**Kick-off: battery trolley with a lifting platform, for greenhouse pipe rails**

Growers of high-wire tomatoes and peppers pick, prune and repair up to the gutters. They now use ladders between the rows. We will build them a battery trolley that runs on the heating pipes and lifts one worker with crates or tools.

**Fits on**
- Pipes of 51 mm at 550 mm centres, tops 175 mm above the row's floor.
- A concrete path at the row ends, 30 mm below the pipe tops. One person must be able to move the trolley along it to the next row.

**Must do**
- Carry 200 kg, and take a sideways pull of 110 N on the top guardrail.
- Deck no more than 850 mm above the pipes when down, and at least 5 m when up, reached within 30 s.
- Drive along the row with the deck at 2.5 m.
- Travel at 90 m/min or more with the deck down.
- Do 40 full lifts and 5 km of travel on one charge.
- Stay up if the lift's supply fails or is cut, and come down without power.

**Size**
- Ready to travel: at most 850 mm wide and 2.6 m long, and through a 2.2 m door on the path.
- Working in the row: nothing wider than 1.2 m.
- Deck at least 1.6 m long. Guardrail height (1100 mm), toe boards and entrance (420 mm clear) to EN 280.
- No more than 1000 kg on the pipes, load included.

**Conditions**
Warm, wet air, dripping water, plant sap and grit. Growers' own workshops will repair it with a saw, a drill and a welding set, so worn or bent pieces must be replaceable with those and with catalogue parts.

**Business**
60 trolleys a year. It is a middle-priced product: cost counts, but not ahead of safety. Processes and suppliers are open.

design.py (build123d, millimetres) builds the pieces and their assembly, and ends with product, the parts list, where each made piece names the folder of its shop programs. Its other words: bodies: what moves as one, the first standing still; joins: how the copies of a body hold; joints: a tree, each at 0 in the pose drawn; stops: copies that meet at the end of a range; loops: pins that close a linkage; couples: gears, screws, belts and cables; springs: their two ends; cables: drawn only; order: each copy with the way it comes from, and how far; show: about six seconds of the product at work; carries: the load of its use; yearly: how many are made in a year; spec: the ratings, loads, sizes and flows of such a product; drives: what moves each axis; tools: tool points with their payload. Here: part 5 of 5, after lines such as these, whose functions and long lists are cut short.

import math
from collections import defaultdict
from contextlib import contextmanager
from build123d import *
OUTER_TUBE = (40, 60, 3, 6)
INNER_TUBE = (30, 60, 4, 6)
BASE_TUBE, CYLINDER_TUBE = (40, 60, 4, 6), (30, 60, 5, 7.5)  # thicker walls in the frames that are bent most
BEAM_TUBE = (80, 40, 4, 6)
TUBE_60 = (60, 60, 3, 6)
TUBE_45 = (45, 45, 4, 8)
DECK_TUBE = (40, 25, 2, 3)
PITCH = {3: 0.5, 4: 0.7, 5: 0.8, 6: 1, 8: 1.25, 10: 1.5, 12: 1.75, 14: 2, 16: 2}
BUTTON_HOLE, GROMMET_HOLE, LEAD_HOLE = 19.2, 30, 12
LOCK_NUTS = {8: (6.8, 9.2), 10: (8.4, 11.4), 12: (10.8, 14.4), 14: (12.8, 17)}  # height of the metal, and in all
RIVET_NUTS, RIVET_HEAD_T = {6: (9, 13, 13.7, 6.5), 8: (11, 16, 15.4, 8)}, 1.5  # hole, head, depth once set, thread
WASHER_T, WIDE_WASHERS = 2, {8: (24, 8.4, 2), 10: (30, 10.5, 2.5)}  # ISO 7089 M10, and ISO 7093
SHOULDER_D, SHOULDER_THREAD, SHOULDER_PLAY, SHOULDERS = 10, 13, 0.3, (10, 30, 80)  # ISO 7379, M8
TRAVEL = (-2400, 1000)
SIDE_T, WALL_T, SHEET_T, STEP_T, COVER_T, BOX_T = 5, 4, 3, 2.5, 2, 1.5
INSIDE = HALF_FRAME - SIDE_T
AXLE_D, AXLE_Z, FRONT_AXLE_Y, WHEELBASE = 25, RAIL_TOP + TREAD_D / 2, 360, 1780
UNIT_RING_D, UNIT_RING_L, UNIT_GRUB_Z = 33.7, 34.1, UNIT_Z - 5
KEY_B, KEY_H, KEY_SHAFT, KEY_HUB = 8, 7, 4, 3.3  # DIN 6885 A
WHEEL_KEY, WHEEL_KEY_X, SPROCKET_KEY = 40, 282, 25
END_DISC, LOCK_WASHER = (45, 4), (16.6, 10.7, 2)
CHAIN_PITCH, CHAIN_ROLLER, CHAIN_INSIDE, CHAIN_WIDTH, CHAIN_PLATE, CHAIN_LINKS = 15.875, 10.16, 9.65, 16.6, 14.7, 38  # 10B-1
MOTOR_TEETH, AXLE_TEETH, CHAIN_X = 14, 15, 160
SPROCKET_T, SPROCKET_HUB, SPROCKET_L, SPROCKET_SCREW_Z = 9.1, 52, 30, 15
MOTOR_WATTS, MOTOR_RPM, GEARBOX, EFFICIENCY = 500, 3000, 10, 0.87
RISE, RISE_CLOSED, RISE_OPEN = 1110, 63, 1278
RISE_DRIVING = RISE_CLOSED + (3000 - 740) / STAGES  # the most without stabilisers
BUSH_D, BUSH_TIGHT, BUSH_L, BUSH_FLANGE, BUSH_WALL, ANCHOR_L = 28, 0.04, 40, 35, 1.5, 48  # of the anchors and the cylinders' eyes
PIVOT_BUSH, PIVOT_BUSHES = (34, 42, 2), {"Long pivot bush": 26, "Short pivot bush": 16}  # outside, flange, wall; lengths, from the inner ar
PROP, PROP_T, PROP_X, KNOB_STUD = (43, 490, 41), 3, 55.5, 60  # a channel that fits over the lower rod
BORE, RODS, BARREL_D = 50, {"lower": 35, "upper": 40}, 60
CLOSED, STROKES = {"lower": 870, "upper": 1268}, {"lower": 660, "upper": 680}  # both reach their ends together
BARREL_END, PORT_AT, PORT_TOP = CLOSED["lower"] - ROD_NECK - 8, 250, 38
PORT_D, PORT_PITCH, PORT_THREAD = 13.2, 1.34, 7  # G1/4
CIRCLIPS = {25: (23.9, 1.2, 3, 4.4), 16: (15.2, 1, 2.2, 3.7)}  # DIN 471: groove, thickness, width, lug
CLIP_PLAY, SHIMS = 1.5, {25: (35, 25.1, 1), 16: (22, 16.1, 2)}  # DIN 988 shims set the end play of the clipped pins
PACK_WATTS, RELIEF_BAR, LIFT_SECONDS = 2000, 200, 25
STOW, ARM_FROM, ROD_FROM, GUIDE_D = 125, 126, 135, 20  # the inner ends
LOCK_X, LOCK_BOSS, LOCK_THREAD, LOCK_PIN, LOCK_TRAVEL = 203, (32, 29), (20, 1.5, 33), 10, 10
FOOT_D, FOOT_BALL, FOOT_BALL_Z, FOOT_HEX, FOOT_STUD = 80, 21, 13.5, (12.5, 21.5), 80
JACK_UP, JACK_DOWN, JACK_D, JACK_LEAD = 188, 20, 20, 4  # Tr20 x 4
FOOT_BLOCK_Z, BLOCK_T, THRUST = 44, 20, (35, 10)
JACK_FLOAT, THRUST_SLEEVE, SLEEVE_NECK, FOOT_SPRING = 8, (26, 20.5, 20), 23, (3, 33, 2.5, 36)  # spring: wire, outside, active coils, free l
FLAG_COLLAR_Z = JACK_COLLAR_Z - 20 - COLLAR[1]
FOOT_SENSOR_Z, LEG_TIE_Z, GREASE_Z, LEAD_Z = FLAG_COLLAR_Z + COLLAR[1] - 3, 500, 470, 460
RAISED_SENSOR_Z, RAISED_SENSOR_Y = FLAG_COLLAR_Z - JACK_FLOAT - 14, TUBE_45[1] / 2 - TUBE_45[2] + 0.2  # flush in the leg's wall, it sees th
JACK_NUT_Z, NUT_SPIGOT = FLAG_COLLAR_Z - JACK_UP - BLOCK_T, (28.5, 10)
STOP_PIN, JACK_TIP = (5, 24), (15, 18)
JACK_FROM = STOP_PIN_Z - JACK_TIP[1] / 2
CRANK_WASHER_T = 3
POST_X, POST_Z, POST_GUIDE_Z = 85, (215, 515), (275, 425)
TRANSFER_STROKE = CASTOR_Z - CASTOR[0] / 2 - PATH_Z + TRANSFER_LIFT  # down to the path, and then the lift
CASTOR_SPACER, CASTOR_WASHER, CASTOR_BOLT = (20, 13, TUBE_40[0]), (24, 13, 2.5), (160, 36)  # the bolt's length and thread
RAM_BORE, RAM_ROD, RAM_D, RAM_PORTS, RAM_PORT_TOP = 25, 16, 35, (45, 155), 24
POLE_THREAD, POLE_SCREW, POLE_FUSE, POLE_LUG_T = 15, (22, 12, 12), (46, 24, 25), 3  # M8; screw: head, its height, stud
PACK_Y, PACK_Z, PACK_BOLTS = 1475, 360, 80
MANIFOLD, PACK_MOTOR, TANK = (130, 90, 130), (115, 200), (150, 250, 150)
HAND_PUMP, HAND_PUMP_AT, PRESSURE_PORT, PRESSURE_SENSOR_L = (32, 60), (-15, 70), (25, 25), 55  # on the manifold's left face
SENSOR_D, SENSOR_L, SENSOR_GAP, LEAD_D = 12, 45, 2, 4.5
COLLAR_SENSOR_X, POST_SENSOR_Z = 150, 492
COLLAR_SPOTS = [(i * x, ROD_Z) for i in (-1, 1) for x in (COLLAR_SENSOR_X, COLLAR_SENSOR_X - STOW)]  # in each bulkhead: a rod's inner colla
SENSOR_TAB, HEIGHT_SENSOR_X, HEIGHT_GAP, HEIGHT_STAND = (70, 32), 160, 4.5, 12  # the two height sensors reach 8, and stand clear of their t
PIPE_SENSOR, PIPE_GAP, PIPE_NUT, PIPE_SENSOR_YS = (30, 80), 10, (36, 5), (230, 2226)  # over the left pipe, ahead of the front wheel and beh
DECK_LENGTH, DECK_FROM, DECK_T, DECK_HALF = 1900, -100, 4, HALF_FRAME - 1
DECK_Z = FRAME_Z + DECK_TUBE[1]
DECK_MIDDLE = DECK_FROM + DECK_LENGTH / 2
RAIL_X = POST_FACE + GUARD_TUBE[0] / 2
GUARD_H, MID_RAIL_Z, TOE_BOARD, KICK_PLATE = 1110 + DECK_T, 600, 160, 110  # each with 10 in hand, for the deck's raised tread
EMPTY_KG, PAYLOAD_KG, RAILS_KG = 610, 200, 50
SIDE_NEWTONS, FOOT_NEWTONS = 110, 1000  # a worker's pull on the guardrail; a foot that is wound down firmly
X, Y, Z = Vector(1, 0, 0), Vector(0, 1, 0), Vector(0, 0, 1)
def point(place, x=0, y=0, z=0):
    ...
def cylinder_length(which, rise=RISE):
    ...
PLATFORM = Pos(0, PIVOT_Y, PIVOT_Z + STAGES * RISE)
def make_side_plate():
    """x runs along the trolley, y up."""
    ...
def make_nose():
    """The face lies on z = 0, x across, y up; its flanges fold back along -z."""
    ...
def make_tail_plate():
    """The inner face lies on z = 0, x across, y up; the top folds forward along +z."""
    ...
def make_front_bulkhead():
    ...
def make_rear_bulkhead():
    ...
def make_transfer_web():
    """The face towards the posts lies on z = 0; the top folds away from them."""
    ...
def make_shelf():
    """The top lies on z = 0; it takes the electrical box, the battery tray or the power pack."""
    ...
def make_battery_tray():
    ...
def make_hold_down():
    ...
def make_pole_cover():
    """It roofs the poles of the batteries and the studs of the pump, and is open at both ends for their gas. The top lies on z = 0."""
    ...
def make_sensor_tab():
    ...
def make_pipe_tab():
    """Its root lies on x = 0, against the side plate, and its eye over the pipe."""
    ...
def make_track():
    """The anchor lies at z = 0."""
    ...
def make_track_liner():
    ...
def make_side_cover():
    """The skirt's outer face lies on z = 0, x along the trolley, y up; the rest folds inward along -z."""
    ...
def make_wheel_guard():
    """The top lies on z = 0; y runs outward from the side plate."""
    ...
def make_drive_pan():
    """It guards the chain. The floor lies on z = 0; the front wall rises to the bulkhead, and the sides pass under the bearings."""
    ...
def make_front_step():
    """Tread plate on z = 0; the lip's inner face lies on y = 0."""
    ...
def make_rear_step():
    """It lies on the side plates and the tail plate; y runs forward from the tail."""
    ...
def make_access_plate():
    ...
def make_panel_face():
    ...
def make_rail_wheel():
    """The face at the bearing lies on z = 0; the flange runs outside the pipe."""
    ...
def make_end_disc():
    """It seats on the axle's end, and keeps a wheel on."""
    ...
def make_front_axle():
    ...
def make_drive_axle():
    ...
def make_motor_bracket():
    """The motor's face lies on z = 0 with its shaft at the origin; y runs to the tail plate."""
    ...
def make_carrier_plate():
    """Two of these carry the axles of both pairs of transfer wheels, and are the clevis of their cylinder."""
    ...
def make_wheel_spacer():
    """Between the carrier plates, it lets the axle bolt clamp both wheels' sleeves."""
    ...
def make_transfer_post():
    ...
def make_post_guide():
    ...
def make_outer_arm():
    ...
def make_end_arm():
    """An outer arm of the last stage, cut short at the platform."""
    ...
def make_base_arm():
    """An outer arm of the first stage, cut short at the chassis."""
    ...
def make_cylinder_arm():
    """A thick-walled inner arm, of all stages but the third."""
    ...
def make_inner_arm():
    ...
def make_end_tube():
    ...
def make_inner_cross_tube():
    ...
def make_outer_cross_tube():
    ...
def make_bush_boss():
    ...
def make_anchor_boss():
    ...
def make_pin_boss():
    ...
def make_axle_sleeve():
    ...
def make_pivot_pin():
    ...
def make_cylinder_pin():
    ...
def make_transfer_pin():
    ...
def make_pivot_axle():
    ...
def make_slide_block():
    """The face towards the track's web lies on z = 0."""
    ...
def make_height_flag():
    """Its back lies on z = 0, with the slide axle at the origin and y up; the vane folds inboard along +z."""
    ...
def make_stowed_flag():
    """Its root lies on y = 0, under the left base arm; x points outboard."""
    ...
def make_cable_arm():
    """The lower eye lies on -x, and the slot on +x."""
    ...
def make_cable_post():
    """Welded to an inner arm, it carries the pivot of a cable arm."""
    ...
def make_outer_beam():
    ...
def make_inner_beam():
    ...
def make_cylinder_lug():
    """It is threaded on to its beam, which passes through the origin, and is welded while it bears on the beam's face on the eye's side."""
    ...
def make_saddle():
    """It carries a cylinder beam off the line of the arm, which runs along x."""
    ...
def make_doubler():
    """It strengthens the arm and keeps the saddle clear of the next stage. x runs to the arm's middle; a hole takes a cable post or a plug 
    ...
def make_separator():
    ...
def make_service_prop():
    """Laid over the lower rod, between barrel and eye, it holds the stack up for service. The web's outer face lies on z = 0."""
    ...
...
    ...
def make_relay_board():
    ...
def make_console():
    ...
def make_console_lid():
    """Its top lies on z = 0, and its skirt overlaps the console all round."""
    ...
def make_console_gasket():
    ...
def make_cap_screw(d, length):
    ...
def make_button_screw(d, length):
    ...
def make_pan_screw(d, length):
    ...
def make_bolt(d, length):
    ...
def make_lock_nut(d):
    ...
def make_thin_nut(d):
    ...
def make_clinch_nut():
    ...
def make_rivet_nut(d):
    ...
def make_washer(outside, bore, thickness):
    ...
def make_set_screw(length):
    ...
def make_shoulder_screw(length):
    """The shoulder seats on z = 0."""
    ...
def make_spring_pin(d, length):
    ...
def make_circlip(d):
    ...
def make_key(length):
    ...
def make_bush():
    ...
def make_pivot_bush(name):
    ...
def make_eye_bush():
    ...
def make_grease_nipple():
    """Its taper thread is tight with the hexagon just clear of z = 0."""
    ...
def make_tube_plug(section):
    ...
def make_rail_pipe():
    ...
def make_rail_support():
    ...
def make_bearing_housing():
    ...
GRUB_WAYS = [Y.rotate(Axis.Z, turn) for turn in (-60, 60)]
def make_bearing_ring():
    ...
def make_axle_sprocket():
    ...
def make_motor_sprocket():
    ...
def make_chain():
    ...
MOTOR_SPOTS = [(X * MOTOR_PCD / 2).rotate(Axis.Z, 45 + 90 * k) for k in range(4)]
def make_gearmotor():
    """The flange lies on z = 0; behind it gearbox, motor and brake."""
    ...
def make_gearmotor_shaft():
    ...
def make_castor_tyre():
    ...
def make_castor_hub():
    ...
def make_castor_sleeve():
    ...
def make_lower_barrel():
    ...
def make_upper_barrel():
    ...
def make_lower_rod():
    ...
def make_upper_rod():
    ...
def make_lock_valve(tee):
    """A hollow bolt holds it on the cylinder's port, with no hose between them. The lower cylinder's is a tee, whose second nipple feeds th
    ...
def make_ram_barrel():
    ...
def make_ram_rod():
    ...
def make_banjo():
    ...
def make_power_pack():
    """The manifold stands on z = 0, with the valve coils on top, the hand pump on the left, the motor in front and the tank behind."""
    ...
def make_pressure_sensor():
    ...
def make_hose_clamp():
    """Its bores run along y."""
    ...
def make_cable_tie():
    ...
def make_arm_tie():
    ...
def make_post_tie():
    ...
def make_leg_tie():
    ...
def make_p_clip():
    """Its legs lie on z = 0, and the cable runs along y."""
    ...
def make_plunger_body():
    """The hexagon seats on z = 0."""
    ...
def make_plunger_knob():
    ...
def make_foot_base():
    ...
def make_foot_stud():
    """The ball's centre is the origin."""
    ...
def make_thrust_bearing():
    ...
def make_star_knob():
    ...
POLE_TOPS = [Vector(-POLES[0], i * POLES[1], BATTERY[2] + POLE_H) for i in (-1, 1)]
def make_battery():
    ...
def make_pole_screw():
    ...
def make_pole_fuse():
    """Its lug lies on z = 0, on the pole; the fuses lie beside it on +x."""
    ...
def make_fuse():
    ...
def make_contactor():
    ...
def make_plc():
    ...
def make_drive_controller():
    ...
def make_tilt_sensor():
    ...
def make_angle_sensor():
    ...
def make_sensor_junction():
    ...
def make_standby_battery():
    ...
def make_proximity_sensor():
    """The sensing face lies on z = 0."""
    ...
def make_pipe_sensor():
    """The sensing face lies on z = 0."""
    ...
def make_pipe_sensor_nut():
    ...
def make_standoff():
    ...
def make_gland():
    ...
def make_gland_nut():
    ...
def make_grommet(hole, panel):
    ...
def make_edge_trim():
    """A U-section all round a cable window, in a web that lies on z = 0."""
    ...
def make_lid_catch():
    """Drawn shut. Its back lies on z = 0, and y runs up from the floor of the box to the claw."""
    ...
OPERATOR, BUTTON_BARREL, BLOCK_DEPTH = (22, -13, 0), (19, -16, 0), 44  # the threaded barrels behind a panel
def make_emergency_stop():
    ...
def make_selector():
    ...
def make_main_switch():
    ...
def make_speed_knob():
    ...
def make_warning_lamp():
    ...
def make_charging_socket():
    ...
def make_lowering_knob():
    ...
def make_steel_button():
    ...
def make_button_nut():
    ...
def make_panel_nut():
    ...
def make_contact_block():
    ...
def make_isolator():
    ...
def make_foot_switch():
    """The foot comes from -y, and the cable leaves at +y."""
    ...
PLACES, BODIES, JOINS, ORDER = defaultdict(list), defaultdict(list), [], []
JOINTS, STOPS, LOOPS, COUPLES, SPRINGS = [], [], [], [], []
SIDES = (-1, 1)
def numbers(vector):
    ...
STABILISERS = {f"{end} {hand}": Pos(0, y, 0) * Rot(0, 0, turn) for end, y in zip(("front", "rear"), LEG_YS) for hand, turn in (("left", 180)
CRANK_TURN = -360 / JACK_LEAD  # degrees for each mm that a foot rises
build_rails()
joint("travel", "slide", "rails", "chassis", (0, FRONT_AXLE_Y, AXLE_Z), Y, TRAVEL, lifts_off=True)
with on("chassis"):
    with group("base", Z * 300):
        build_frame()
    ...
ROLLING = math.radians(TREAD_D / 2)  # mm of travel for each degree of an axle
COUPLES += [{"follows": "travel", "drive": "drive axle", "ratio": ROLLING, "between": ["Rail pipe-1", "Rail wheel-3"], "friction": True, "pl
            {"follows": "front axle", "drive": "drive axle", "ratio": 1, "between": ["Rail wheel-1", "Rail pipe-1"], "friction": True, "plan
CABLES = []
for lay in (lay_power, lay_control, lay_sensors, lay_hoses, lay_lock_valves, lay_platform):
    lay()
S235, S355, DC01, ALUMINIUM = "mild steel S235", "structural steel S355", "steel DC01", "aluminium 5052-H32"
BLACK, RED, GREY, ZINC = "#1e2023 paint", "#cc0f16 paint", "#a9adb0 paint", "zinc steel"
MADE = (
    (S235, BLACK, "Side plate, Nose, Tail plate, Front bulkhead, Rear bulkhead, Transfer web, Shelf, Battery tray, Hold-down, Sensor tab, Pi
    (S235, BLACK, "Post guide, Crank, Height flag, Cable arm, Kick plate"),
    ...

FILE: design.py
# Screws without a lock nut or wedge washers are set in thread locker, which the joins leave out
STANDARD = {
    "Bolt M10x25": "ISO4017 M10x25", "Bolt M14x40": "ISO4017 M14x40",
    "Screw M3x6": "ISO7045 M3x6", "Screw M4x8": "ISO7045 M4x8", "Screw M6x40": "ISO4762 M6x40", "Screw M8x20": "ISO4762 M8x20",
    **{f"Screw {size}": f"ISO7380 {size}" for size in ("M5x8", "M5x10", "M6x10", "M6x12", "M8x50", "M8x60")},
    "Set screw M6x5": "ISO4026 M6x5", "Set screw M6x10": "ISO4026 M6x10",
    "Tapping screw 2.9": "TAPPING 2.9x6.5", "Tapping screw 4.8": "TAPPING 4.8x13", "Standoff": "STANDOFF M3x12", "Clinch nut": "CLINCH M6",
    "Washer M10": "ISO7089 M10", "Washer M12": "ISO7089 M12", "Crank washer": "ISO7089 M20", "Foot nut": "ISO4035 M16", "Sensor nut": "ISO4035 M12x1",
    "Thin nut M8": "ISO4035 M8", **{f"Lock nut M{d}": f"ISO7040 M{d}" for d in LOCK_NUTS},
}


def thread(male, d, pitch, start, end):
    return {"male": male, "d": d, "pitch": pitch, "from": numbers(start), "to": numbers(end)}


def male(d, pitch, start, end):
    return [thread(True, d, pitch, Z * start, Z * end)]


def female(d, pitch, start, end):
    return [thread(False, d, pitch, Z * start, Z * end)]


def bought(name, material, finish, grams, threads=None, **more):
    return {"bought": name, "material": material, "finish": finish, "grams": grams, **({"threads": threads} if threads else {}), **more}


BEARING_UNIT = "two-bolt flange bearing UCFL205, bore 25, with lip seals"
GEARMOTOR = "planetary gear motor 24 V 500 W, 10:1, 300 rpm, with spring-applied brake and encoder"
CASTOR_UNIT = "polyurethane wheel 80 x 36 on an aluminium hub, ball bearings, bore 12, 250 kg"
LIFT_CYLINDER = {which: f"single-acting hydraulic cylinder {BORE}/{RODS[which]} x {stroke}, 200 bar, eyes {BUSH_D} H7" for which, stroke in STROKES.items()}
RAM = "double-acting hydraulic cylinder 25/16 x 100, 200 bar, eyes 16"
PACK = ("hydraulic power pack 24 V 2 kW, 6.3 l/min, relief 200 bar, 5 l tank; normally closed lift and lowering valves, "
        "lowering flow regulator, hand pump, 4/3 valve with pilot checks")
LOCK = "normally closed solenoid seat valve G1/4, 250 bar, coil 12 V 10 W, with free flow in, a fixed orifice out and a cable release"
PIPE_SWITCH = "inductive proximity sensor M30 x 1.5 with two nuts, 20 mm, flush, 24 V PNP, IP67"
PLUNGER = "index plunger M20x1.5, pin 10, travel 10, with rest position"
FOOT = "swivel foot, base 80, stud M16 x 80, 800 kg"
GLAND = "nylon gland M20 x 1.5 with locknut, for cables of 6 to 13, IP68"
MAIN_SWITCH = "battery isolator switch 48 V 150 A for a 22 mm hole"
STOP_BUTTON = "emergency stop button 22 mm, 40 mm head, twist release, 2 NC, 24 V 6 A"
SELECTOR = "panel selector switch 22 mm, 3 positions, 24 V 6 A"
BUTTON = "stainless steel push button 19 mm, 24 V 5 A"
STEEL, PA6, BLACK_PLASTIC = "steel C45", "PA6", "black plastic"
OPERATOR_THREAD = male(OPERATOR[0], 1.5, OPERATOR[1], 0)
SET_SCREW = [thread(False, 6, 1, (SPROCKET_HUB / 2, 0, SPROCKET_SCREW_Z), (AXLE_D / 2 + KEY_HUB, 0, SPROCKET_SCREW_Z))]
PORT = male(PORT_D, PORT_PITCH, 0, -PORT_THREAD)

BOUGHT = {
    "Rail pipe": bought("greenhouse heating pipe 51 x 2.5", S235, "#7a4526 paint", 17900),
    "Rail support": bought("pipe rail support, 550 gauge", S235, "#8f8578 paint", 2600),
    "Bush": bought("flanged bronze bush 25 x 28 x 40, flange 35, self-lubricating", "phosphor bronze", "bronze", 48),
    **{name: bought(f"flanged composite bush ISO 3547, 30 x 34 x {length}, flange 42, steel-backed acetal with grease pockets, 140 MPa", DC01, "steel", round(1.45 * length + 7))
       for name, length in PIVOT_BUSHES.items()},
    "Eye bush": bought("bronze bush 25 x 28 x 40, self-lubricating", "phosphor bronze", "bronze", 43),
    "Bearing housing": bought(BEARING_UNIT, "cast iron", "dark grey paint", 535),
    "Bearing ring": bought(BEARING_UNIT, "bearing steel 100Cr6", "bright steel", 86,
                           [thread(False, 6, 1, Z * UNIT_GRUB_Z + way * UNIT_RING_D / 2, Z * UNIT_GRUB_Z + way * AXLE_D / 2) for way in GRUB_WAYS]),
    **{f"Key {length}": bought(f"parallel key DIN6885 A 8 x 7 x {length}", STEEL, "steel", round(0.42 * length)) for length in (WHEEL_KEY, SPROCKET_KEY)},
    **{f"Shim ring {d}": bought(f"shim washer DIN 988 {d} x {outside} x {t}", "stainless steel 304", "stainless steel", 3) for d, (outside, _, t) in SHIMS.items()},
    **{f"Wide washer M{d}": bought(f"wide washer ISO 7093 for M{d}, {outside} x {t}", S235, ZINC, round(outside**2 * t / 185)) for d, (outside, _, t) in WIDE_WASHERS.items()},
    "Lock washer": bought("wedge lock washer pair for M10, DIN 25201", "spring steel", ZINC, 2),
    "Axle sprocket": bought(f"sprocket 10B-1, {AXLE_TEETH} teeth, bore 25, keyway 8", STEEL, "steel", 520, SET_SCREW),
    "Motor sprocket": bought(f"sprocket 10B-1, {MOTOR_TEETH} teeth, bore 25, keyway 8", STEEL, "steel", 480, SET_SCREW),
    "Chain": bought(f"roller chain 10B-1, nickel-plated, {CHAIN_LINKS} pitches with its connecting link", STEEL, "nickel", 570),
    "Gearmotor": bought(GEARMOTOR, "aluminium A380", BLACK, 9800, [thread(False, 8, PITCH[8], spot, spot - Z * 18) for spot in MOTOR_SPOTS]),
    "Gearmotor shaft": bought(GEARMOTOR, STEEL, "steel", 340),
    "Castor tyre": bought(CASTOR_UNIT, "TPU", "#c9892b plastic", 85),
    "Castor hub": bought(CASTOR_UNIT, "aluminium A380", "aluminium", 230),
    "Castor sleeve": bought(CASTOR_UNIT, STEEL, "steel", 45),
    "Axle bolt": bought(f"hexagon bolt ISO 4014 M12 x {CASTOR_BOLT[0]}, 10.9", "bolt steel 23MnB4", ZINC, 155, male(12, PITCH[12], CASTOR_BOLT[1] - CASTOR_BOLT[0], -CASTOR_BOLT[0])),
    **{f"{which.capitalize()} barrel": bought(name, S355, BLACK, 7200, [thread(False, PORT_D, PORT_PITCH, (PORT_AT, 0, PORT_TOP), (PORT_AT, 0, PORT_TOP - PORT_THREAD - 2))])
       for which, name in LIFT_CYLINDER.items()},
    "Lower rod": bought(LIFT_CYLINDER["lower"], STEEL, "chrome", 6700),
    "Upper rod": bought(LIFT_CYLINDER["upper"], STEEL, "chrome", 12400),
    "Lower lock valve": bought(f"{LOCK}, in a tee block", STEEL, BLACK, 680, PORT),
    "Upper lock valve": bought(f"{LOCK}, in an elbow block", STEEL, BLACK, 650, PORT),
    "Ram barrel": bought(RAM, S355, BLACK, 1000, [thread(False, PORT_D, PORT_PITCH, (x, RAM_PORT_TOP, 0), (x, RAM_PORT_TOP - PORT_THREAD - 2, 0)) for x in RAM_PORTS]),
    "Ram rod": bought(RAM, STEEL, "chrome", 460),
    "Banjo": bought("banjo fitting G1/4", STEEL, ZINC, 90, PORT),
    "Power pack": bought(PACK, "aluminium 6061-T6", "#34373b paint", 19500, [thread(False, 10, PITCH[10], X * i * PACK_BOLTS / 2, (i * PACK_BOLTS / 2, 0, 25)) for i in SIDES]
                         + [thread(False, PORT_D, PORT_PITCH, (-MANIFOLD[0] / 2, *PRESSURE_PORT), (PORT_THREAD + 2 - MANIFOLD[0] / 2, *PRESSURE_PORT))]),
    "Pressure sensor": bought("pressure transmitter G1/4, 250 bar, 24 V, 4 to 20 mA, IP67", "stainless steel 304", "stainless steel", 70, PORT),
    "Hose clamp": bought("twin hose clamp DIN 3015-3, 2 x 12", "PP", BLACK_PLASTIC, 35),  # both halves and the cover plate as one piece
    "Cable tie": bought("cable tie 7.6 x 370, UV-stabilised nylon, 540 N", PA6, BLACK_PLASTIC, 4),
    **{f"{place} tie": bought(f"cable tie 4.8 x {length}, UV-stabilised nylon, 220 N", PA6, BLACK_PLASTIC, 1) for place, length in (("Arm", 120), ("Post", 200), ("Leg", 250))},
    "Grease nipple": bought("grease nipple DIN 71412 A, M6 x 1", STEEL, ZINC, 3, male(6, PITCH[6], 1.5, -TUBE_45[2])),
    "P-clip": bought("rubber-lined cable clip for 12 mm, 12 wide", DC01, ZINC, 7),  # band and liner as one piece
    "Edge trim": bought("rubber edge trim, U-section for 4 mm sheet", "rubber EPDM", "black rubber", 13),
    **{f"Rivet nut M{d}": bought(f"flat-headed steel rivet nut M{d}, as set in a wall of 3 to 5.5", "cold-heading steel C10C", ZINC, {6: 4.7, 8: 7.3}[d], female(d, PITCH[d], length - depth, -depth))
       for d, (_, _, depth, length) in RIVET_NUTS.items()},
    **{f"Spring pin {d}x{length}": bought(f"slotted spring pin ISO 8752 {d} x {length}", "spring steel", "blackened steel", round(d * d * length / 260)) for d, length in ((6, 40), (6, 32), STOP_PIN)},
    **{f"Circlip {d}": bought(f"shaft circlip DIN 471 {d} x {CIRCLIPS[d][1]}", "spring steel", "blackened steel", round(d * d / 300, 1), flexible=True) for d in CIRCLIPS},
    **{f"Plug {size}": bought(f"tube end plug {size}", "LDPE", "#cc0f16 plastic", 10) for size in ("60x30", "60x30x5", "60x40", "60x40x4", "60x60", "80x40")},
    "Plug 40x25": bought("tube end plug 40x25", "LDPE", BLACK_PLASTIC, 5),
    "Plunger body": bought(PLUNGER, STEEL, ZINC, 61, male(*LOCK_THREAD[:2], 0, -LOCK_THREAD[2])),
    "Plunger knob": bought(PLUNGER, STEEL, BLACK_PLASTIC, 61),
    "Foot base": bought(FOOT, "PA6-GF30", BLACK_PLASTIC, 60),
    "Foot stud": bought(FOOT, STEEL, ZINC, 190, male(16, PITCH[16], FOOT_HEX[1], FOOT_HEX[1] + FOOT_STUD)),
    "Thrust bearing": bought("thrust ball bearing 51104, 20 x 35 x 10", "bearing steel 100Cr6", "bright steel", 38),
    "Star knob": bought(f"star knob 40, M8x{KNOB_STUD} stud, DIN 6336", PA6, BLACK_PLASTIC, 40, male(8, PITCH[8], 0, -KNOB_STUD)),
    **{name: bought(f"shoulder screw 10 x {length}, M8, ISO 7379", "alloy steel 42CrMo4", ZINC, round(15 + 0.6 * length), male(8, PITCH[8], 0, -SHOULDER_THREAD))
       for name, length in zip(("Short shoulder screw", "Shoulder screw", "Long shoulder screw"), SHOULDERS)},
    "Battery": bought("lead-acid traction battery 12 V 110 Ah", "PP", "#3b3e42 plastic", 37500, [thread(False, 8, PITCH[8], pole, pole - Z * POLE_THREAD) for pole in POLE_TOPS]),
    "Pole screw": bought("battery pole screw M8 x 12 with insulated head", "stainless steel 304", BLACK_PLASTIC, 14, male(8, PITCH[8], 0, -POLE_SCREW[2])),
    "Pole fuse": bought("battery terminal fuse block 58 V, 200 A and 30 A", PA6, BLACK_PLASTIC, 120),
    "Fuse": bought("bolt-down fuse 32 V 150 A in its holder", PA6, BLACK_PLASTIC, 110),
    "Contactor": bought("DC contactor 24 V 150 A, coil 0.5 A", PA6, BLACK_PLASTIC, 380),
    "PLC": bought("safety PLC 24 V, 40 digital and 8 analogue inputs, 12 outputs of 2 A, 5 V sensor supply, CAN", "PC-ABS", "light grey plastic", 380),
    "Drive controller": bought("four-quadrant DC motor controller 24 V 70 A with encoder input, CAN, brake output and 60 A fuse", "aluminium 6063-T6", "aluminium", 450),
    "Tilt sensor": bought("two-axis tilt sensor 24 V, 10 degrees", "PBT-GF30", BLACK_PLASTIC, 60),
    "Angle sensor": bought("one-axis inclinometer 24 V, 0 to 60 degrees, 4 to 20 mA, IP67", "PBT-GF30", BLACK_PLASTIC, 60),
    "Sensor junction": bought("sensor distribution box for 24 signals, 24 V, IP67", "PBT-GF30", "yellow plastic", 170),
    "Proximity sensor": bought("inductive proximity sensor M12 x 1, 4 mm, 24 V PNP, IP67", "brass C360", "nickel", 25, male(SENSOR_D, 1, 0, SENSOR_L)),
    "Height sensor": bought("inductive proximity sensor M12 x 1, 8 mm, non-flush, 24 V PNP, IP67", "brass C360", "nickel", 25, male(SENSOR_D, 1, 0, SENSOR_L)),
    "Pipe sensor": bought(PIPE_SWITCH, "PBT-GF30", BLACK_PLASTIC, 110, male(PIPE_SENSOR[0], 1.5, 0, PIPE_SENSOR[1])),
    "Pipe sensor nut": bought(PIPE_SWITCH, "PBT-GF30", BLACK_PLASTIC, 3, female(PIPE_SENSOR[0], 1.5, 0, PIPE_NUT[1])),
    "Gland": bought(GLAND, PA6, "light grey plastic", 13, male(20, 1.5, 0, -9)),
    "Gland nut": bought(GLAND, PA6, "light grey plastic", 2, female(20, 1.5, 0, 6)),
    "Grommet": bought("rubber grommet for a 30 mm hole, 4 mm panel", "rubber EPDM", "black rubber", 4),
    "Lead grommet": bought("rubber grommet for a 12 mm hole, 5 mm panel", "rubber EPDM", "black rubber", 1),
    "Lid catch": bought("over-centre claw catch, 20 wide", "stainless steel 304", "stainless steel", 25),
    "Emergency stop": bought(STOP_BUTTON, PA6, "red plastic", 28, OPERATOR_THREAD),
    "Stop contacts": bought(STOP_BUTTON, PA6, "grey plastic", 30, female(OPERATOR[0], 1.5, 0, 13)),
    "Selector": bought(SELECTOR, PA6, BLACK_PLASTIC, 18, OPERATOR_THREAD),
    "Selector contacts": bought(SELECTOR, PA6, "grey plastic", 30, female(OPERATOR[0], 1.5, 0, 13)),
    "Charging socket": bought("keyed two-pole charging socket 24 V 25 A, for a 22 mm hole", PA6, BLACK_PLASTIC, 45, OPERATOR_THREAD),
    "Lowering knob": bought("Bowden pull with sprung knob, for a 22 mm hole", PA6, "red plastic", 90, OPERATOR_THREAD),
    "Main switch": bought(MAIN_SWITCH, PA6, BLACK_PLASTIC, 35, OPERATOR_THREAD),
    "Isolator": bought(MAIN_SWITCH, PA6, BLACK_PLASTIC, 220, female(OPERATOR[0], 1.5, 0, 13)),
    "Speed knob": bought("contactless potentiometer 22 mm with knob, 0 to 5 V", PA6, BLACK_PLASTIC, 40, OPERATOR_THREAD),
    "Warning lamp": bought("signal lamp with buzzer 22 mm, LED, 24 V 0.5 W", "PC", "orange plastic", 20, OPERATOR_THREAD),
    "Panel nut": bought("panel nut M22 x 1.5", PA6, "grey plastic", 4, female(OPERATOR[0], 1.5, 0, 6)),
    "Steel button": bought(BUTTON, "stainless steel 304", "stainless steel", 25, male(BUTTON_BARREL[0], 1, 0, BUTTON_BARREL[1])),
    "Button nut": bought(BUTTON, "brass C360", "nickel", 4, female(BUTTON_BARREL[0], 1, 0, 3)),
    "Foot switch": bought("inductive foot switch 24 V, 65 x 114", "aluminium A380", "yellow paint", 260),
    "Standby battery": bought("standby battery 25.6 V 0.6 Ah, lithium iron phosphate, with charger, cell protection and fuse in a sealed housing", "PC-ABS", BLACK_PLASTIC, 300),
}

PIECES = {name: {"folder": name.lower().replace(" ", "_").replace("-", "_"), "material": material, "finish": finish}
          for material, finish, names in MADE for name in names.split(", ")}
PIECES["Jack screw"]["threads"] = male(JACK_D, JACK_LEAD, JACK_FROM + JACK_TIP[1], FLAG_COLLAR_Z)
PIECES["Jack nut"]["threads"] = female(JACK_D, JACK_LEAD, -NUT_SPIGOT[1], BLOCK_T)
PIECES["Foot block"]["threads"] = female(16, PITCH[16], 0, BLOCK_T)
SENSOR_HOLES = {"Sensor tab": [(INSIDE - HEIGHT_SENSOR_X, 0)], "Transfer web": [(i * POST_X, POST_SENSOR_Z) for i in SIDES],
                **{f"{end} bulkhead": COLLAR_SPOTS for end in ("Front", "Rear")}}
for name, spots in SENSOR_HOLES.items():
    PIECES[name]["threads"] = [thread(False, SENSOR_D, 1, (*spot, 0), (*spot, WALL_T)) for spot in spots]
PIECES["Leg"]["threads"] = [thread(False, SENSOR_D, 1, (0, TUBE_45[1] / 2, z), (0, TUBE_45[1] / 2 - TUBE_45[2], z)) for z in (FOOT_SENSOR_Z, RAISED_SENSOR_Z)]
PIECES.update({name: {"bought": size} for name, size in STANDARD.items()}, **BOUGHT)

AXLE_RATIO = GEARBOX * AXLE_TEETH / MOTOR_TEETH
AXLE_TORQUE = MOTOR_WATTS / (MOTOR_RPM * math.pi / 30) * AXLE_RATIO * EFFICIENCY


def thrust(bore, bar):
    return round(math.pi * bore**2 / 4 * bar / 10)


DRIVES = [  # a cylinder has no brake: its lock valve holds a lift cylinder, and the pack's pilot checks a ram
    {"joint": "drive axle", "by": ["Gearmotor-1", "Gearmotor shaft-1"], "rated": round(AXLE_TORQUE, 1), "peak": round(2.5 * AXLE_TORQUE),
     "speed": round(MOTOR_RPM / AXLE_RATIO * 6), "brake": True},
    *[{"joint": f"{which} cylinder", "by": [f"{which.capitalize()} barrel-1", f"{which.capitalize()} rod-1"], "rated": thrust(BORE, RELIEF_BAR), "peak": thrust(BORE, RELIEF_BAR),
       "speed": round((cylinder_length(which, RISE_OPEN) - cylinder_length(which, RISE_CLOSED)) / LIFT_SECONDS), "brake": True} for which in STROKES],
    *[{"joint": f"{end} transfer", "by": [f"Ram barrel-{k}", f"Ram rod-{k}"], "rated": thrust(RAM_BORE, RELIEF_BAR), "peak": thrust(RAM_BORE, RELIEF_BAR),
       "speed": 100, "brake": True} for k, end in enumerate(("front", "rear"), 1)],
]


def every(part, value):
    return {f"{corner} {part}": value for corner in STABILISERS}


def lift(rise):
    return {"lower cylinder": round(cylinder_length("lower", rise) - cylinder_length("lower"), 6)}


# Laden, it stands to 20 degrees stowed and to 8 at full height on its feet; at 3 m without them, a pull of 200 N tips it at 3 degrees.
# Each of the PLC's permits needs a live signal, so a broken lead withdraws it:
#   it drives only with all four feet seen raised, all four arms seen in, and the deck seen under 3 m;
#   above 3 m it lifts only with all four arms out and all four feet loaded; a leg that reports raised and loaded, or in and out, stops everything but lowering;
#   unless the stack is stowed, over 1.5 degrees of tilt stops both travel and lift, and sounds the buzzer; it can then only be lowered;
#   full speed only with the stack stowed and both pipe sensors live; raised, it drives at 0.5 m/s at most, and not at all without both pipe sensors;
#   the encoder counts the way from where the pipes began, and it slows to 0.2 m/s 5 m before either end of the row, whose length is set in the PLC;
#   when the leading pipe sensor loses the pipe it stops within 60 mm, with its wheels still on; stowed, a fresh command creeps on at 0.2 m/s, as on the concrete;
#   transfer rams only with the stack stowed, and no lift on the transfer wheels;
#   no lift when the pressure is over that of 120 % of the rated load at the arms' angle, which also stops a deck that catches overhead;
#   on the way down it stops with 50 mm still between the arms' ends, sounds the buzzer for 3 s, and goes on at a fresh command.
SHOW = [
    {"move": lift(RISE_OPEN), "seconds": 0.8},
    {"move": lift(RISE_CLOSED), "seconds": 2},
    {"move": {**every("crank", JACK_UP * CRANK_TURN), **every("jack", JACK_FLOAT), **every("lock", LOCK_TRAVEL)}, "seconds": 0.8},
    {"move": every("arm", STOW), "seconds": 0.5},
    {"move": {**every("lock", 0), "front transfer": TRANSFER_STROKE, "rear transfer": TRANSFER_STROKE}, "seconds": 0.4},
    {"move": {"front transfer": 0, "rear transfer": 0}, "seconds": 0.4},
    {"move": lift(RISE_DRIVING), "seconds": 1},
    {"move": {"drive axle": round(0.8 * TRAVEL[0] / ROLLING)}, "seconds": 1.6},
]


def copies(piece, name):
    return [place * piece for place in PLACES[name]]


if __name__ == "__main__":
    assembly = Compound(children=[
        *copies(make_rail_support(), "Rail support"),  # Rail support
        *copies(make_rail_pipe(), "Rail pipe"),  # Rail pipe
        *copies(make_side_plate(), "Side plate"),  # Side plate
        *copies(make_tail_plate(), "Tail plate"),  # Tail plate
        *copies(make_front_bulkhead(), "Front bulkhead"),  # Front bulkhead
        *copies(make_rear_bulkhead(), "Rear bulkhead"),  # Rear bulkhead
        *copies(make_shelf(), "Shelf"),  # Shelf
        *copies(make_battery_tray(), "Battery tray"),  # Battery tray
        *copies(make_transfer_web(), "Transfer web"),  # Transfer web
        *copies(make_post_guide(), "Post guide"),  # Post guide
        *copies(make_nose(), "Nose"),  # Nose
        *copies(make_clinch_nut(), "Clinch nut"),  # Clinch nut
        *copies(make_sensor_tab(), "Sensor tab"),  # Sensor tab
        *copies(make_pipe_tab(), "Pipe tab"),  # Pipe tab
        *copies(make_arm_socket(), "Arm socket"),  # Arm socket
        *copies(make_lock_boss(), "Lock boss"),  # Lock boss
        *copies(make_guide_sleeve(), "Guide sleeve"),  # Guide sleeve
        *copies(make_track(), "Track"),  # Track
        *copies(make_track_liner(), "Track liner"),  # Track liner
        *copies(make_anchor_boss(), "Anchor boss"),  # Anchor boss
        *copies(make_bush(), "Bush"),  # Bush
        *copies(make_grommet(GROMMET_HOLE, DECK_T), "Grommet"),  # Grommet
        *copies(make_grommet(LEAD_HOLE, SIDE_T), "Lead grommet"),  # Lead grommet
        *copies(make_edge_trim(), "Edge trim"),  # Edge trim
        *copies(make_front_axle(), "Front axle"),  # Front axle
        *copies(make_bearing_housing(), "Bearing housing"),  # Bearing housing
        *copies(make_bearing_ring(), "Bearing ring"),  # Bearing ring
        *copies(make_set_screw(5), "Set screw M6x5"),  # Set screw M6x5
        *copies(make_bolt(14, 40), "Bolt M14x40"),  # Bolt M14x40
        *copies(make_lock_nut(14), "Lock nut M14"),  # Lock nut M14
        *copies(make_key(40), "Key 40"),  # Key 40
        *copies(make_rail_wheel(), "Rail wheel"),  # Rail wheel
        *copies(make_end_disc(), "End disc"),  # End disc
        *copies(make_washer(*LOCK_WASHER), "Lock washer"),  # Lock washer
        *copies(make_bolt(10, 25), "Bolt M10x25"),  # Bolt M10x25

        *copies(make_drive_axle(), "Drive axle"),  # Drive axle
        *copies(make_key(25), "Key 25"),  # Key 25
        *copies(make_axle_sprocket(), "Axle sprocket"),  # Axle sprocket
        *copies(make_gearmotor(), "Gearmotor"),  # Gearmotor
        *copies(make_gearmotor_shaft(), "Gearmotor shaft"),  # Gearmotor shaft
        *copies(make_motor_bracket(), "Motor bracket"),  # Motor bracket
        *copies(make_cap_screw(8, 20), "Screw M8x20"),  # Screw M8x20
        *copies(make_motor_sprocket(), "Motor sprocket"),  # Motor sprocket
        *copies(make_washer(20, 10.5, WASHER_T), "Washer M10"),  # Washer M10
        *copies(make_lock_nut(10), "Lock nut M10"),  # Lock nut M10
        *copies(make_chain(), "Chain"),  # Chain
        *copies(make_carrier_plate(), "Carrier plate"),  # Carrier plate
        *copies(make_transfer_post(), "Transfer post"),  # Transfer post
        *copies(make_castor_sleeve(), "Castor sleeve"),  # Castor sleeve
        *copies(make_castor_hub(), "Castor hub"),  # Castor hub
        *copies(make_castor_tyre(), "Castor tyre"),  # Castor tyre
        *copies(make_wheel_spacer(), "Wheel spacer"),  # Wheel spacer
        *copies(make_washer(*CASTOR_WASHER), "Washer M12"),  # Washer M12
        *copies(make_bolt(12, CASTOR_BOLT[0]), "Axle bolt"),  # Axle bolt
        *copies(make_lock_nut(12), "Lock nut M12"),  # Lock nut M12
        *copies(make_ram_barrel(), "Ram barrel"),  # Ram barrel
        *copies(make_ram_rod(), "Ram rod"),  # Ram rod
        *copies(make_transfer_pin(), "Transfer pin"),  # Transfer pin
        *copies(make_washer(*SHIMS[16]), "Shim ring 16"),  # Shim ring 16
        *copies(make_circlip(16), "Circlip 16"),  # Circlip 16
        *copies(make_banjo(), "Banjo"),  # Banjo
        *copies(make_proximity_sensor(), "Proximity sensor"),  # Proximity sensor
        *copies(make_proximity_sensor(), "Height sensor"),  # Height sensor
        *copies(make_pipe_sensor(), "Pipe sensor"),  # Pipe sensor
        *copies(make_pipe_sensor_nut(), "Pipe sensor nut"),  # Pipe sensor nut
        *copies(make_thin_nut(SENSOR_D), "Sensor nut"),  # Sensor nut
        *copies(make_power_pack(), "Power pack"),  # Power pack
        *copies(make_pressure_sensor(), "Pressure sensor"),  # Pressure sensor
        *copies(make_sensor_junction(), "Sensor junction"),  # Sensor junction
        *copies(make_pan_screw(4, 8), "Screw M4x8"),  # Screw M4x8
        *copies(make_battery(), "Battery"),  # Battery
        *copies(make_pole_fuse(), "Pole fuse"),  # Pole fuse
        *copies(make_pole_screw(), "Pole screw"),  # Pole screw
        *copies(make_hold_down(), "Hold-down"),  # Hold-down
        *copies(make_separator(), "Separator"),  # Separator
        *copies(make_button_screw(6, 12), "Screw M6x12"),  # Screw M6x12
        *copies(make_pole_cover(), "Pole cover"),  # Pole cover
        *copies(make_electrical_box(), "Electrical box"),  # Electrical box
        *copies(make_backplate(), "Backplate"),  # Backplate
        *copies(make_fuse(), "Fuse"),  # Fuse
        *copies(make_contactor(), "Contactor"),  # Contactor
        *copies(make_plc(), "PLC"),  # PLC
        *copies(make_drive_controller(), "Drive controller"),  # Drive controller
        *copies(make_tilt_sensor(), "Tilt sensor"),  # Tilt sensor
        *copies(make_standoff(), "Standoff"),  # Standoff
        *copies(make_relay_board(), "Relay board"),  # Relay board
        *copies(make_pan_screw(3, 6), "Screw M3x6"),  # Screw M3x6
        *copies(make_gland(), "Gland"),  # Gland
        *copies(make_gland_nut(), "Gland nut"),  # Gland nut
        *copies(make_box_lid(), "Box lid"),  # Box lid
        *copies(make_lid_gasket(), "Lid gasket"),  # Lid gasket
        *copies(make_lid_catch(), "Lid catch"),  # Lid catch
        *copies(make_pan_screw(2.9, 6.5), "Tapping screw 2.9"),  # Tapping screw 2.9
        *copies(make_button_screw(5, 10), "Screw M5x10"),  # Screw M5x10
        *copies(make_warning_lamp(), "Warning lamp"),  # Warning lamp
        *copies(make_panel_nut(), "Panel nut"),  # Panel nut
        *copies(make_charging_socket(), "Charging socket"),  # Charging socket
        *copies(make_lowering_knob(), "Lowering knob"),  # Lowering knob
        *copies(make_access_plate(), "Access plate"),  # Access plate
        *copies(make_panel_face(), "Panel face"),  # Panel face
        *copies(make_main_switch(), "Main switch"),  # Main switch
        *copies(make_isolator(), "Isolator"),  # Isolator
        *copies(make_steel_button(), "Steel button"),  # Steel button
        *copies(make_button_nut(), "Button nut"),  # Button nut
        *copies(make_emergency_stop(), "Emergency stop"),  # Emergency stop
        *copies(make_contact_block(), "Stop contacts"),  # Stop contacts
        *copies(make_selector(), "Selector"),  # Selector
        *copies(make_contact_block(), "Selector contacts"),  # Selector contacts
        *copies(make_button_screw(6, 10), "Screw M6x10"),  # Screw M6x10
        *copies(make_leg(), "Leg"),  # Leg
        *copies(make_leg_cap(), "Leg cap"),  # Leg cap
        *copies(make_stabiliser_arm(), "Stabiliser arm"),  # Stabiliser arm
        *copies(make_guide_rod(), "Guide rod"),  # Guide rod
        *copies(make_collar(), "Collar"),  # Collar
        *copies(make_spring_pin(6, 32), "Spring pin 6x32"),  # Spring pin 6x32
        *copies(make_inner_leg(), "Inner leg"),  # Inner leg
        *copies(make_jack_nut(), "Jack nut"),  # Jack nut
        *copies(make_foot_block(), "Foot block"),  # Foot block
        *copies(make_jack_screw(), "Jack screw"),  # Jack screw
        *copies(make_spring_pin(5, 24), "Spring pin 5x24"),  # Spring pin 5x24
        *copies(make_thrust_bearing(), "Thrust bearing"),  # Thrust bearing
        *copies(make_thrust_sleeve(), "Thrust sleeve"),  # Thrust sleeve
        *copies(make_foot_spring(), "Foot spring"),  # Foot spring
        *copies(make_foot_stud(), "Foot stud"),  # Foot stud
        *copies(make_foot_base(), "Foot base"),  # Foot base
        *copies(make_thin_nut(16), "Foot nut"),  # Foot nut
        *copies(make_washer(37, 21, CRANK_WASHER_T), "Crank washer"),  # Crank washer
        *copies(make_crank(), "Crank"),  # Crank
        *copies(make_set_screw(10), "Set screw M6x10"),  # Set screw M6x10
        *copies(make_grease_nipple(), "Grease nipple"),  # Grease nipple
        *copies(make_leg_tie(), "Leg tie"),  # Leg tie
        *copies(make_plunger_body(), "Plunger body"),  # Plunger body
        *copies(make_plunger_knob(), "Plunger knob"),  # Plunger knob
        *copies(make_drive_pan(), "Drive pan"),  # Drive pan
        *copies(make_button_screw(5, 8), "Screw M5x8"),  # Screw M5x8
        *copies(make_front_step(), "Front step"),  # Front step
        *copies(make_rear_step(), "Rear step"),  # Rear step
        *copies(make_side_cover(), "Side cover"),  # Side cover
        *copies(make_wheel_guard(), "Wheel guard"),  # Wheel guard
        *copies(make_slide_block(), "Slide block"),  # Slide block
        *copies(make_height_flag(), "Height flag"),  # Height flag
        *copies(make_inner_arm(), "Inner arm"),  # Inner arm
        *copies(make_pin_boss(), "Pin boss"),  # Pin boss
        *copies(make_inner_cross_tube(), "Inner cross tube"),  # Inner cross tube
        *copies(make_axle_sleeve(), "Axle sleeve"),  # Axle sleeve
        *copies(make_cable_post(), "Cable post"),  # Cable post
        *copies(make_tube_plug(INNER_TUBE), "Plug 60x30"),  # Plug 60x30
        *copies(make_rivet_nut(6), "Rivet nut M6"),  # Rivet nut M6
        *copies(make_hose_clamp(), "Hose clamp"),  # Hose clamp
        *copies(make_cap_screw(6, 40), "Screw M6x40"),  # Screw M6x40
        *copies(make_pivot_axle(), "Pivot axle"),  # Pivot axle
        *copies(make_spring_pin(6, 40), "Spring pin 6x40"),  # Spring pin 6x40
        *copies(make_base_arm(), "Base arm"),  # Base arm
        *copies(make_bush_boss(), "Bush boss"),  # Bush boss
        *copies(make_pivot_bush("Long pivot bush"), "Long pivot bush"),  # Long pivot bush
        *copies(make_pivot_bush("Short pivot bush"), "Short pivot bush"),  # Short pivot bush
        *copies(make_stowed_flag(), "Stowed flag"),  # Stowed flag
        *copies(make_outer_cross_tube(), "Outer cross tube"),  # Outer cross tube
        *copies(make_end_tube(), "End tube"),  # End tube
        *copies(make_outer_beam(), "Outer beam"),  # Outer beam
        *copies(make_cylinder_lug(), "Cylinder lug"),  # Cylinder lug
        *copies(make_angle_sensor(), "Angle sensor"),  # Angle sensor
        *copies(make_tube_plug(BASE_TUBE), "Plug 60x40x4"),  # Plug 60x40x4
        *copies(make_tube_plug(TUBE_60), "Plug 60x60"),  # Plug 60x60
        *copies(make_tube_plug(BEAM_TUBE), "Plug 80x40"),  # Plug 80x40
        *copies(make_pivot_pin(), "Pivot pin"),  # Pivot pin
        *copies(make_outer_arm(), "Outer arm"),  # Outer arm
        *copies(make_cylinder_arm(), "Cylinder arm"),  # Cylinder arm
        *copies(make_inner_beam(), "Inner beam"),  # Inner beam
        *copies(make_saddle(), "Saddle"),  # Saddle
        *copies(make_doubler(), "Doubler"),  # Doubler
        *copies(make_tube_plug(CYLINDER_TUBE), "Plug 60x30x5"),  # Plug 60x30x5
        *copies(make_rivet_nut(8), "Rivet nut M8"),  # Rivet nut M8
        *copies(make_service_prop(), "Service prop"),  # Service prop
        *copies(make_star_knob(), "Star knob"),  # Star knob
        *copies(make_lower_barrel(), "Lower barrel"),  # Lower barrel
        *copies(make_lower_rod(), "Lower rod"),  # Lower rod
        *copies(make_eye_bush(), "Eye bush"),  # Eye bush
        *copies(make_lock_valve(tee=True), "Lower lock valve"),  # Lower lock valve
        *copies(make_cylinder_pin(), "Cylinder pin"),  # Cylinder pin
        *copies(make_washer(*SHIMS[25]), "Shim ring 25"),  # Shim ring 25
        *copies(make_circlip(25), "Circlip 25"),  # Circlip 25
        *copies(make_cable_tie(), "Cable tie"),  # Cable tie
        *copies(make_end_arm(), "End arm"),  # End arm
        *copies(make_tube_plug(OUTER_TUBE), "Plug 60x40"),  # Plug 60x40
        *copies(make_upper_barrel(), "Upper barrel"),  # Upper barrel
        *copies(make_upper_rod(), "Upper rod"),  # Upper rod
        *copies(make_lock_valve(tee=False), "Upper lock valve"),  # Upper lock valve
        *copies(make_cable_arm(), "Cable arm"),  # Cable arm
        *copies(make_shoulder_screw(SHOULDERS[0]), "Short shoulder screw"),  # Short shoulder screw
        *copies(make_arm_tie(), "Arm tie"),  # Arm tie
        *copies(make_deck_beam(), "Deck beam"),  # Deck beam
        *copies(make_deck_rib(), "Deck rib"),  # Deck rib
        *copies(make_post_bracket(), "Post bracket"),  # Post bracket
        *copies(make_kick_plate(), "Kick plate"),  # Kick plate
        *copies(make_tube_plug(DECK_TUBE), "Plug 40x25"),  # Plug 40x25
        *copies(make_p_clip(), "P-clip"),  # P-clip
        *copies(make_pan_screw(4.8, 13), "Tapping screw 4.8"),  # Tapping screw 4.8
        *copies(make_deck(), "Deck"),  # Deck
        *copies(make_foot_switch(), "Foot switch"),  # Foot switch
        *copies(make_middle_post(), "Middle post"),  # Middle post
        *copies(make_knee_rail(), "Knee rail"),  # Knee rail
        *copies(make_end_post(), "End post"),  # End post
        *copies(make_top_rail(), "Top rail"),  # Top rail
        *copies(make_spacer(), "Spacer"),  # Spacer
        *copies(make_gate_latch(), "Gate latch"),  # Gate latch
        *copies(make_gate_lug(), "Gate lug"),  # Gate lug
        *copies(make_toe_board(), "Toe board"),  # Toe board
        *copies(make_washer(*WIDE_WASHERS[8]), "Wide washer M8"),  # Wide washer M8
        *copies(make_button_screw(8, 50), "Screw M8x50"),  # Screw M8x50
        *copies(make_button_screw(8, 60), "Screw M8x60"),  # Screw M8x60
        *copies(make_lock_nut(8), "Lock nut M8"),  # Lock nut M8
        *copies(make_gate_rail(), "Gate rail"),  # Gate rail
        *copies(make_gate_stile(), "Gate stile"),  # Gate stile
        *copies(make_shoulder_screw(SHOULDERS[1]), "Shoulder screw"),  # Shoulder screw
        *copies(make_washer(*WIDE_WASHERS[10]), "Wide washer M10"),  # Wide washer M10
        *copies(make_gate_spring(), "Gate spring"),  # Gate spring
        *copies(make_spring_sleeve(), "Spring sleeve"),  # Spring sleeve
        *copies(make_shoulder_screw(SHOULDERS[2]), "Long shoulder screw"),  # Long shoulder screw
        *copies(make_latch_hook(), "Latch hook"),  # Latch hook
        *copies(make_thin_nut(8), "Thin nut M8"),  # Thin nut M8
        *copies(make_console(), "Console"),  # Console
        *copies(make_standby_battery(), "Standby battery"),  # Standby battery
        *copies(make_console_lid(), "Console lid"),  # Console lid
        *copies(make_console_gasket(), "Console gasket"),  # Console gasket
        *copies(make_speed_knob(), "Speed knob"),  # Speed knob
        *copies(make_post_tie(), "Post tie"),  # Post tie
    ])

product = {
    "name": "Greenhouse pipe-rail scissor trolley",
    "yearly": 60,
    "pieces": PIECES,
    "bodies": dict(BODIES),
    "joins": JOINS,
    "joints": JOINTS,
    "stops": STOPS,
    "loops": LOOPS,
    "couples": COUPLES,
    "springs": SPRINGS,
    "drives": DRIVES,
    "tools": [{"on": "Deck-1", "at": numbers(point(PLATFORM, 0, DECK_MIDDLE, DECK_Z + DECK_T)), "payload_kg": PAYLOAD_KG}],
    "carries": [{"on": ["Deck-1"], "newtons": round(9.81 * PAYLOAD_KG)}],
    # 24 V power, from two 12 V 110 Ah blocks in series: 25 mm2 from the 200 A fuse on the plus pole through the isolator, the 150 A fuse and the main contactor.
    #   Pump motor, 120 A at lift-off: pump contactor, 25 mm2 both ways.
    #   Drive motor, 25 A and 63 A peak, its 1 A brake and its encoder: drive controller, 6 mm2, then one hybrid cable. The controller holds the speed, and reports it and the way over CAN.
    #   Charging, 20 A from a charger on the wall: the socket, 4 mm2 to the 30 A fuse on the plus pole and to the minus pole.
    # 24 V control, 5 A fuse on the relay board: PLC, tilt sensor, lamp and buzzer, and 24 sensors through their junction box.
    #   37 digital inputs: 4 arms out, 4 arms in, 4 feet loaded, 4 feet raised, 2 transfer frames, 2 pipes, stowed, below 3 m; 4 from the panel (up, down, and two for its selector:
    #   deck, ground or transfer), 5 from the console, the foot switch; both stop channels, the switched supply and the stop relays' check contacts; and the drive controller's fault.
    #   5 analogue inputs: speed knob (from the PLC's 5 V), lift pressure, arm angle, and two of tilt.
    #   10 outputs: both stop relays, main and pump contactors, the pack's four valves, the lock valves, lamp.
    #   The 18-core platform cable brings both channels of the console's stop, its controls and the foot switch.
    # Standby, 1.6 A from the console's own battery, which the control supply keeps charged: through the lowering button and two cores of the platform cable to a four-pole relay on the relay board.
    #   While the button is held, that relay takes the coils of the lock valves and of the pack's lowering valve off the switched supply, and puts them on the battery. Neither the stop buttons nor the PLC act on it, so if a hose bursts meanwhile, only letting go shuts the valves.
    # 24 V switched, 2.2 A at most, behind the board's two force-guided stop relays in series: both contactor coils, the pack's four valve coils, and the lock valves' two in series.
    #   Each stop button has a contact in the plus lead of one relay and in the minus lead of the other, so either cuts pump, drive and valves without the PLC.
    #   Each relay's coil returns through an output of the PLC. When either channel opens or the switched supply fails, the PLC turns all its outputs off, so a released button restarts nothing.
    #   It holds the relays again only at a reset by a button, and only if their check contacts, in series, show both to have dropped; a welded relay thus locks the trolley out.
    # Oil, 175 bar at lift-off: through the lift valve to both lift cylinders in parallel, and two hoses to each transfer ram; the lift valve is shut while the rams work.
    #   A lock valve on each lift cylinder's port lets oil in freely, and out only while the deck is being lowered. A leak, a burst hose, a stop or a broken lead thus leaves both cylinders holding.
    #   If a hose bursts on the way down, their equal orifices share the load and slow the fall, until the PLC sees the pressure drop and shuts them.
    #   The hoses are DN6 thermoplastic, SAE 100R18, 210 bar, with a least bend radius of 40. The regulator holds the lowering flow to 6 l/min at any load.
    #   Without power, the red knob in the right side plate pulls both lock valves open and then the lowering valve, and the hand pump behind the left side cover raises the stack.
    # Hoses and Bowden cables stand among the cables, leads that run together are drawn as one, and all are without their lugs and plugs
    "cables": CABLES,
    "order": ORDER,
    "show": SHOW,
    "spec": {
        "grams": 1000 * (EMPTY_KG + RAILS_KG),
        "volts": 24,
        "watts": MOTOR_WATTS + PACK_WATTS,
        "work": [{"drive": "front left crank", "by": "hand", "out": "front left foot", "travel": JACK_UP, "newtons": FOOT_NEWTONS}],
        "loads": [{"on": "Top rail-2", "newtons": SIDE_NEWTONS, "way": [1, 0, 0], "at": numbers(point(PLATFORM, RAIL_X, DECK_MIDDLE, DECK_Z + GUARD_H))},
                  {"joint": "drive axle", "newton_metres": DRIVES[0]["peak"]}],
    },
}
